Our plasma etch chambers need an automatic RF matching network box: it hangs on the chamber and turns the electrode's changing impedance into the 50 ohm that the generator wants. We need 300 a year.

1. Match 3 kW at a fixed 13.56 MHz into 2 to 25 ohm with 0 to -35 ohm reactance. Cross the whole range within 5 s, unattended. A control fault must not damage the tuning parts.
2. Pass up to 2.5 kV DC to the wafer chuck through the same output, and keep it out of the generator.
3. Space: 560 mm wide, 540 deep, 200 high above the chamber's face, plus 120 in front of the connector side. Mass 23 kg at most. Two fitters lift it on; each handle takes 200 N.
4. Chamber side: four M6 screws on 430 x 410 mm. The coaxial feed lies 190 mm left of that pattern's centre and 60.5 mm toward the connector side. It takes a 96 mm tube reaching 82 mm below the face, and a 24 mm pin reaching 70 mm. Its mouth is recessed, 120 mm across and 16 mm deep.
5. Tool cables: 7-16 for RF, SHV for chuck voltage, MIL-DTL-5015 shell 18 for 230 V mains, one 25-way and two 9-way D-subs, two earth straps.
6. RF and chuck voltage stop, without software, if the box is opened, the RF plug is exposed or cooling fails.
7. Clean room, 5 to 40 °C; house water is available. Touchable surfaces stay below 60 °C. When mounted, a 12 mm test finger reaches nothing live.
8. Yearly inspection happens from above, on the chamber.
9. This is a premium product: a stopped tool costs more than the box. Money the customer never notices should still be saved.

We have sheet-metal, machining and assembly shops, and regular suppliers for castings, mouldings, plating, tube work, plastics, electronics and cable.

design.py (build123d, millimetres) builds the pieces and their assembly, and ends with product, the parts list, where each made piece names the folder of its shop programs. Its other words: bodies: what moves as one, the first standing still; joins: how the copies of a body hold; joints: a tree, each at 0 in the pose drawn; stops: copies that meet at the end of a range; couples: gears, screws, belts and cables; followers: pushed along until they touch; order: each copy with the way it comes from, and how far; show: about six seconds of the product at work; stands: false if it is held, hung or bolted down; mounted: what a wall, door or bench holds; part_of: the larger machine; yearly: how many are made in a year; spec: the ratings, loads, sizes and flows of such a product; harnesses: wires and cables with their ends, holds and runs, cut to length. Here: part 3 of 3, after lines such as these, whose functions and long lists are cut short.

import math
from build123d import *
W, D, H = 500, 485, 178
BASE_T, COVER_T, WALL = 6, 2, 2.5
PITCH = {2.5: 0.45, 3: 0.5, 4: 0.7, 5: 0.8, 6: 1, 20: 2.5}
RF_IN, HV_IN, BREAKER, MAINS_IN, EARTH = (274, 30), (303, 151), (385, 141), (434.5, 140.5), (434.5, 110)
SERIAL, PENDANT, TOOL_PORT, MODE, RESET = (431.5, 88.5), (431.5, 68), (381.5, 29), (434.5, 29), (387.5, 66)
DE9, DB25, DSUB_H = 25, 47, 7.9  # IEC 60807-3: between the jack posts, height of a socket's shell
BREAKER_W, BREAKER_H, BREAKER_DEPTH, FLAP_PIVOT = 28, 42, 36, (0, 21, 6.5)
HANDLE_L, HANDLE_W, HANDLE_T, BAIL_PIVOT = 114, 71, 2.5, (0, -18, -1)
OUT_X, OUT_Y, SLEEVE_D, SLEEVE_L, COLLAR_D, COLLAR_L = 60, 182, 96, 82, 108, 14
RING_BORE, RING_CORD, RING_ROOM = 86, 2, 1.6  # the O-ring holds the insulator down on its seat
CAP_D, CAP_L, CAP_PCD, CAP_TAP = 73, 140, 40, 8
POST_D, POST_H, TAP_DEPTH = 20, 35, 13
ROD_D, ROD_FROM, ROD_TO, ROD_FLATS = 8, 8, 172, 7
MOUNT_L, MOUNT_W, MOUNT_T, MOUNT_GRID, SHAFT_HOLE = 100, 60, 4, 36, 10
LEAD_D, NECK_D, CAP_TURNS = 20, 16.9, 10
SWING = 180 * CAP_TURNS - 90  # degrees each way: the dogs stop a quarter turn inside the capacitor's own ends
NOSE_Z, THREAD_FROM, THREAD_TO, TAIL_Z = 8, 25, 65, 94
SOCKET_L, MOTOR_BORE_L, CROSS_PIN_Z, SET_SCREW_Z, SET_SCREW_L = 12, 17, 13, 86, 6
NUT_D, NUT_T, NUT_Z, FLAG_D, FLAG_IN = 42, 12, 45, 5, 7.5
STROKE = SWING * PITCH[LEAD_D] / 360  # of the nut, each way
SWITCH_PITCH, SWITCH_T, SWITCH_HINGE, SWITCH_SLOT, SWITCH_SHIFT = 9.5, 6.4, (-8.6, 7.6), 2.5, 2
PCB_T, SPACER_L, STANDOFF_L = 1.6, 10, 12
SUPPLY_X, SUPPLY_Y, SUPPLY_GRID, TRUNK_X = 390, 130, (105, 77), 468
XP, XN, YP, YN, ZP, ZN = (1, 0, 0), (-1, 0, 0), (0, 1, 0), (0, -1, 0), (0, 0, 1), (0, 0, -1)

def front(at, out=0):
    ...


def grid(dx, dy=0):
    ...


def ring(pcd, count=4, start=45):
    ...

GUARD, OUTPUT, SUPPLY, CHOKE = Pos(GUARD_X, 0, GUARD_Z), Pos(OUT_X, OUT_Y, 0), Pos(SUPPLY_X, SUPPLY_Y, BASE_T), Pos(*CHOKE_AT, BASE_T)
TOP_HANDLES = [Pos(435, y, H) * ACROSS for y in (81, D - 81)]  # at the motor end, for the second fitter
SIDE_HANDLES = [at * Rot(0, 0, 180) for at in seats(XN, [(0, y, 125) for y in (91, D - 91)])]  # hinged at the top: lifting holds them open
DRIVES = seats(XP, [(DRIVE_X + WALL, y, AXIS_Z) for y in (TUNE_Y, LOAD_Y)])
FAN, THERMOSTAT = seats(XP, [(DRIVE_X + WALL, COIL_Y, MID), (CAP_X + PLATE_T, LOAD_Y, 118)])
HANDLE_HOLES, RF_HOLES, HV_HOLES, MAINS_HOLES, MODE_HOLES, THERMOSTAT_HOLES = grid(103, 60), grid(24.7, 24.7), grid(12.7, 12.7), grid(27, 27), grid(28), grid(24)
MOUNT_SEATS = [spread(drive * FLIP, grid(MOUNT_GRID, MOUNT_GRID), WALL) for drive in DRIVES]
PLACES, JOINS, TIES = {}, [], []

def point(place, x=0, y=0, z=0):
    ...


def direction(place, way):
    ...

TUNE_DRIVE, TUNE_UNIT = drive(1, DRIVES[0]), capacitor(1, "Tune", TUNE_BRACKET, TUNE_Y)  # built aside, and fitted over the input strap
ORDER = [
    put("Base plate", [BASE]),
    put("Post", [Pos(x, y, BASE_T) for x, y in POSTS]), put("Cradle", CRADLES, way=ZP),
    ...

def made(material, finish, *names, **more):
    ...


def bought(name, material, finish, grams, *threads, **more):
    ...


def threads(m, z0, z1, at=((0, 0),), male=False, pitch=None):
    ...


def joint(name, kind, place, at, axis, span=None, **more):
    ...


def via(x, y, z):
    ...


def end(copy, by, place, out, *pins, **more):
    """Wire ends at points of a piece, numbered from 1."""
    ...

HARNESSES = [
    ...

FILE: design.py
    {"name": "Chuck lead",
     "ends": {"plug": end("HV jack-1", "BNC", front(HV_IN), ZP, (0, 0, 43), drawn="HV plug-1"), "tip": {"by": "open", "at": via(396, -100, 27), "out": [-1, 0, 0.6]}},
     "runs": [["plug", 188, via(316, -76, 133), via(348, -100, 74), "tip"]],
     "cables": [{"kind": "coax RG-59, black", "d": 6, "from": "plug", "to": "tip", "amps": 0.001}]},
]

STANDARDS = {"Screw": "ISO7045", "Cap screw": "ISO4762", "Flat screw": "ISO10642", "Washer": "ISO7089", "Nut": "ISO4032", "Clinch nut": "CLINCH", "Stud": "STUD"}
HANDLE = "recessed folding handle 114 x 71, spring return, 400 N"
TUNE_CAP = "variable vacuum capacitor 25 to 500 pF 15 kV 94 A, 73 x 140, 10 turns"
LOAD_CAP = "variable vacuum capacitor 150 to 1500 pF 5 kV 110 A, 73 x 140, 10 turns"
MOTOR = "hybrid stepper motor NEMA 23 x 56, D shaft 6.35, 1.1 N m, 1.4 A 3.6 ohm, with 200-line encoder"
AXIAL_FAN = "axial fan 120 x 120 x 25, ribbed frame, 24 V 4 W, 135 m3/h, with lock sensor (open collector, low while it turns)"
MICROSWITCH = "roller lever microswitch 20 x 10 x 6.4 with solder tags, 5 A 250 V"
INTERLOCK = "lever microswitch V3, lever 26 mm, 5 A 250 V"
ROCKER = "rocker circuit breaker switch, 2-pole, 3 A 250 V, with clear flap"
SLIDE_SWITCH = "flanged slide switch SP3T, 3 positions, four board pins at 3 mm, 0.5 A 30 V"
AXES = {1: "tune", 2: "load"}
SPINDLE = {"Motor shaft": 1, "Lead screw": 1, "Stop dog": 2, "Dog screw": 2, "Set screw": 1, "Cross pin": 1, "Insulating shaft": 1, "Coupling": 1}
HANDLES = SIDE_HANDLES + TOP_HANDLES

product = {
    "name": "Automatic RF matching network, 13.56 MHz, 3 kW",
    "yearly": 300,
    "part_of": "plasma etch chamber",
    "stands": False,
    "mounted": ["Base plate-1"],
    "pieces": {
        **made("aluminium 5052-H32", "aluminium", "Cover", "Front panel", "Rear panel", "Left wall", "Right wall", "Rib", "Sensor wall", "Sensor hood", "Cross wall", "Drive wall", "Guard"),
        **made("aluminium 6061-T6", "aluminium", "Base plate", "Motor mount"),
        **made("copper ETP", "silver", "Coil", "Input strap", "Output strap", "Tune bracket", "Load bracket"),
        **made("brass C360", "silver", "Output pin", "Input rod"), **made("brass C360", "nickel", "Output sleeve"),
        **made("stainless steel 303", "stainless steel", "Lead screw", threads=threads(LEAD_D, THREAD_FROM, THREAD_TO, male=True)),
        **made("brass C360", "brass", "Limit nut", threads=threads(LEAD_D, -NUT_T / 2, NUT_T / 2)), **made("stainless steel 304", "stainless steel", "Stop dog"),
        **made("PTFE", "white plastic", "Output insulator", "Bush"), **made("PEEK", "#c4b394 plastic", "Insulating shaft"),
        **made("PEI", "#b9772a plastic", "Choke former", "Cradle", "Clamp bar"),
        **made("copper winding", "copper", "Choke winding", "Pick-up winding"),
        **made("FR4", "green plastic", "Control board", "Sensor board", "Filter board"),
        **{name: {"bought": f"{STANDARDS[kind]} {size}", "finish": "blackened steel" if name in ("Flat screw M3x8", "Cap screw M4x10", "Screw M2.5x6") else "stainless steel"}
           for name in PLACES for kind, _, size in [name.rpartition(" ")] if kind in STANDARDS},
        "Set screw": {"bought": "ISO4026 M4x6"}, "Standoff": {"bought": "STANDOFF M3x12"}, "Wave washer": {"bought": "DIN137 M5", "finish": "stainless steel"},
        "Feed-through nut": {"bought": "ISO4035 M12x1", "finish": "nickel"}, "O-ring": {"bought": f"ORING {RING_BORE}x{RING_CORD}", "material": "silicone"},
        "Dog screw": bought("set screw with dog point ISO 4028 M4 x 8", "steel", "blackened steel", 0.5, threads(4, SET_SCREW_L, 0, male=True)),
        "Clamp screw": bought("PEEK pan head screw M4 x 20", "PEEK", "#c4b394 plastic", 0.5, threads(4, 0, -20, male=True)),
        "Flag pin": bought("shoulder screw 5 x 16, M4 x 6, ground", "stainless steel", "ground steel", 5, threads(4, 0, -6, male=True)),
        "Dowel": bought("PEEK dowel pin 4 x 35", "PEEK", "#c4b394 plastic", 0.6),
        "Shaft bearing": bought("dry-running plastic flanged bush, bore 8, outside 10, 7.5 long", "pa66", "dark grey plastic", 0.5),
        "Shield can": bought("surface-mount board shield 26.2 x 26.2 x 5.1", "tinned steel", "tin", 1.9),
        "Turret": bought("press-in turret solder terminal, knurled shank 2.5", "brass", "tin", 0.8),
        "HV feed-through": bought("ceramic feed-through capacitor 2 nF 5 kV DC, 3 A RF, M12 x 1", "brass and ceramic", "nickel", 20, threads(12, 0, -10, male=True, pitch=1)),
        "Signal feed-through": bought("screw-in feed-through capacitor 10 nF 100 V, M4", "brass and ceramic", "nickel", 1.5, threads(4, 0, -6, male=True)),
        **{name: bought(f"slotted spring pin ISO 8752 {size}, heavy duty", "spring steel", "blackened steel", grams)
           for name, size, grams in (("Cross pin", "3 x 16", 0.5), ("Stop pin", "4 x 20", 1.2))},
        **{f"Spring washer M{m}": bought(f"conical spring washer DIN 6796 M{m}", "stainless spring steel", "stainless steel", grams) for m, grams in ((4, 0.4), (5, 0.7), (6, 1.4))},
        "Spacer": bought("hexagon spacer M3 x 10, tapped through", "brass", "brass", 1.8, threads(3, 0, SPACER_L)),
        "Thumb screw": bought("knurled panel screw M4 x 8, head 13 x 11", "stainless steel", "stainless steel", 11, threads(4, 0, -8, male=True)),
        "Jack post": bought("D-sub jack post M3 / M2.5", "brass", "nickel", 1, threads(3, 0, -7, male=True), threads(2.5, 4, 0.4)),
        "Tie mount": bought("self-adhesive tie mount 19 x 19", "pa66", "white plastic", 1),
        "Handle pan": bought(HANDLE, "zinc", "stainless steel", 130), "Handle bail": bought(HANDLE, "zinc", "stainless steel", 50),
        **{f"{name} capacitor": bought(unit_name, "copper and ceramic", "silver", 1650, threads(6, 0, CAP_TAP), threads(5, CAP_L, CAP_L - CAP_TAP, ring(CAP_PCD)))
           for name, unit_name in (("Tune", TUNE_CAP), ("Load", LOAD_CAP))},
        "Post": bought("glazed steatite standoff 20 x 35, M5 both ends", "ceramic", "white ceramic", 28, threads(5, 0, TAP_DEPTH), threads(5, POST_H, POST_H - TAP_DEPTH)),
        "Tune shaft": bought(TUNE_CAP, "stainless steel", "stainless steel", 7), "Load shaft": bought(LOAD_CAP, "stainless steel", "stainless steel", 7),
        "Coupling": bought("bellows coupling 2 N m, 25 x 32, clamp hubs, bores 6 and 8", "aluminium", "aluminium", 30),
        "Motor": bought(MOTOR, "laminated steel", "black paint", 710), "Motor shaft": bought(MOTOR, "stainless steel 303", "ground steel", 10),
        "Fan frame": bought(AXIAL_FAN, "pbt", "black plastic", 110), "Fan rotor": bought(AXIAL_FAN, "pbt", "dark grey plastic", 55),
        "Microswitch": bought(MICROSWITCH, "pbt", "black plastic", 1.6), "Roller lever": bought(MICROSWITCH, "stainless steel 301", "stainless steel", 0.25),
        "Interlock": bought(INTERLOCK, "pbt", "black plastic", 6.1),
        "Interlock lever": bought(INTERLOCK, "stainless steel 304", "stainless steel", 0.6),
        "Thermostat": bought("flanged disc thermostat, opens at 65 C, 10 A", "phenolic", "black plastic", 6),
        "Supply": bought("cased power supply, 85 to 264 V AC in, 24 V 108 W out, 129 x 97 x 30", "aluminium", "aluminium", 340, threads(3, 0, 2.5, grid(*SUPPLY_GRID))),
        "Breaker": bought(ROCKER, "pa66", "black plastic", 55), "Breaker rocker": bought(ROCKER, "pc", "#2f7d6b plastic", 3), "Breaker flap": bought(ROCKER, "pc", "clear", 5),
        "Mains inlet": bought("mains inlet, circular box receptacle MIL-DTL-5015 18-11P, 250 V 13 A", "aluminium", "black paint", 30),
        "RF jack": bought("7-16 flange jack, 50 ohm, M4 stud", "brass", "nickel", 95, threads(4, -ROD_FROM, -ROD_FROM - 8, male=True), threads(29, 22, 12, male=True, pitch=1.5), hosted=True),  # the M29 takes the plug of the tool's RF cable
        "HV jack": bought("SHV flange jack, 5 kV", "brass", "nickel", 14, threads(2.5, -WALL, -2 * WALL, HV_HOLES)),
        "HV plug": bought("SHV bayonet cable plug, 5 kV", "brass", "bronze", 28),
        "Socket DE9": bought("D-sub socket DE-9, upright, M3 inserts", "steel and pbt", "nickel", 8, threads(3, -WALL, -WALL - 6, grid(DE9))),
        "Socket DB25": bought("D-sub socket DB-25, upright, M3 inserts", "steel and pbt", "nickel", 15, threads(3, -WALL, -WALL - 6, grid(DB25))),
        "Plug DE9": bought("D-sub jumper plug DE-9 with metal hood", "zinc", "nickel", 40), "Plug DB25": bought("D-sub jumper plug DB-25 with metal hood", "zinc", "nickel", 70),
        "Dust cap": bought("D-sub dust cap DE-9", "LDPE", "#a01828 plastic", 0.6),
        "Mode switch": bought(SLIDE_SWITCH, "steel and phenolic", "black plastic", 5, threads(2.5, -WALL, -WALL - 2, MODE_HOLES)),
        "Mode slider": bought(SLIDE_SWITCH, "pa66", "light grey plastic", 0.4),
        "Pick-up core": bought("ferrite ring core 24 x 14.2 x 8, NiZn", "ferrite", "dark grey paint", 11),
    },
    "bodies": {
        "case": ["Base plate-1"], "fan": ["Fan rotor-1"], "rocker": ["Breaker rocker-1"], "flap": ["Breaker flap-1"], "mode": ["Mode slider-1"],
        **{axis: [f"{piece}-{count * n - k}" for piece, count in SPINDLE.items() for k in range(count)] + [f"{axis.title()} shaft-1"] for n, axis in AXES.items()},
        **{f"{axis} nut": [f"Limit nut-{n}", f"Flag pin-{n}", f"Stop pin-{n}"] for n, axis in AXES.items()},
        **{f"handle {n}": [f"Handle bail-{n}"] for n in range(1, 5)}, **{f"limit {n}": [f"Roller lever-{n}"] for n in range(1, 5)},
    },
    "joins": JOINS + [["Choke winding-1", f"Turret-{n}", "solder"] for n in (1, 2)],
    "joints": [
        *[joint(axis, "hinge", DRIVES[n - 1], (0, 0, MOUNT_L), ZP, [-SWING, SWING]) for n, axis in AXES.items()],
        *[joint(f"{axis} nut", "slide", DRIVES[n - 1], (0, 0, NUT_Z), ZN, [-STROKE, STROKE]) for n, axis in AXES.items()],
        *[joint(f"limit {n}", "hinge", at, (*SWITCH_HINGE, SWITCH_T / 2), ZN, [0, 10.5]) for n, at in enumerate(PLACES["Roller lever"], 1)],
        *[joint(f"handle {n}", "hinge", at, BAIL_PIVOT, XP, [0, 90], holds_by=[f"Handle bail-{n}", f"Handle pan-{n}"]) for n, at in enumerate(HANDLES, 1)],  # the handle's own spring holds it flat
        joint("fan", "hinge", FAN, (0, 0, 0), ZP), joint("rocker", "hinge", front(BREAKER), (0, 0, 1), XN, [0, 20]),
        joint("flap", "hinge", front(BREAKER), FLAP_PIVOT, XN, [0, 100], holds_by="hand"), joint("mode", "slide", front(MODE), (0, 0, 0), XP, [-3, 3]),
    ],
    "couples": [{"follows": f"{axis} nut", "drive": axis, "ratio": PITCH[LEAD_D] / 360, "between": [f"Limit nut-{n}", f"Lead screw-{n}"]} for n, axis in AXES.items()],
    "stops": [{"joint": axis, "at": side * SWING, "between": [f"Stop dog-{2 * n - k}", f"Stop pin-{n}"]} for n, axis in AXES.items() for k, side in enumerate((-1, 1))],
    "followers": [{"joint": f"limit {n}", "between": [f"Roller lever-{n}", f"Flag pin-{(n + 1) // 2}"], "toward": -1} for n in range(1, 5)],
    "order": ORDER,
    "harnesses": HARNESSES,
    "spec": {"size": [W, None, None], "grams": 20000, "volts": 230, "watts": 40, "range_c": [5, 40],
             "mates": [["RF jack-1", "7-16 jack", point(front(RF_IN), z=22), YN], ["Motor mount-1", "NEMA 23 mount"], ["Motor mount-2", "NEMA 23 mount"],
                       ["Output sleeve-1", f"coaxial sleeve {SLEEVE_D}", point(OUTPUT, z=-SLEEVE_L), ZN], ["HV jack-1", "SHV jack"]],
             "loads": [{"on": f"Handle pan-{n}", "newtons": 200, "way": direction(at, ZP)} for n, at in enumerate(HANDLES, 1)],
             "work": [{"drive": axis, "by": "motor", "out": axis, "travel": 2 * SWING, "newtons": 400, "rated": 910} for axis in AXES.values()]},  # N mm, at 1.16 A
    "show": [{"move": {f"handle {n}": 90 for n in range(1, 5)}, "seconds": 1}, {"move": {**{f"handle {n}": 0 for n in range(1, 5)}, "flap": 95}, "seconds": 1},
             {"move": {"rocker": 20, "mode": 3}, "seconds": 0.5}, {"move": {"flap": 0, "fan": 720}, "seconds": 0.5},
             {"move": {"tune": SWING, "load": -1080, "fan": 2880}, "seconds": 1.5, "steady": True},
             {"move": {"tune": -360, "load": 720, "fan": 5040}, "seconds": 1.5, "steady": True}],
}
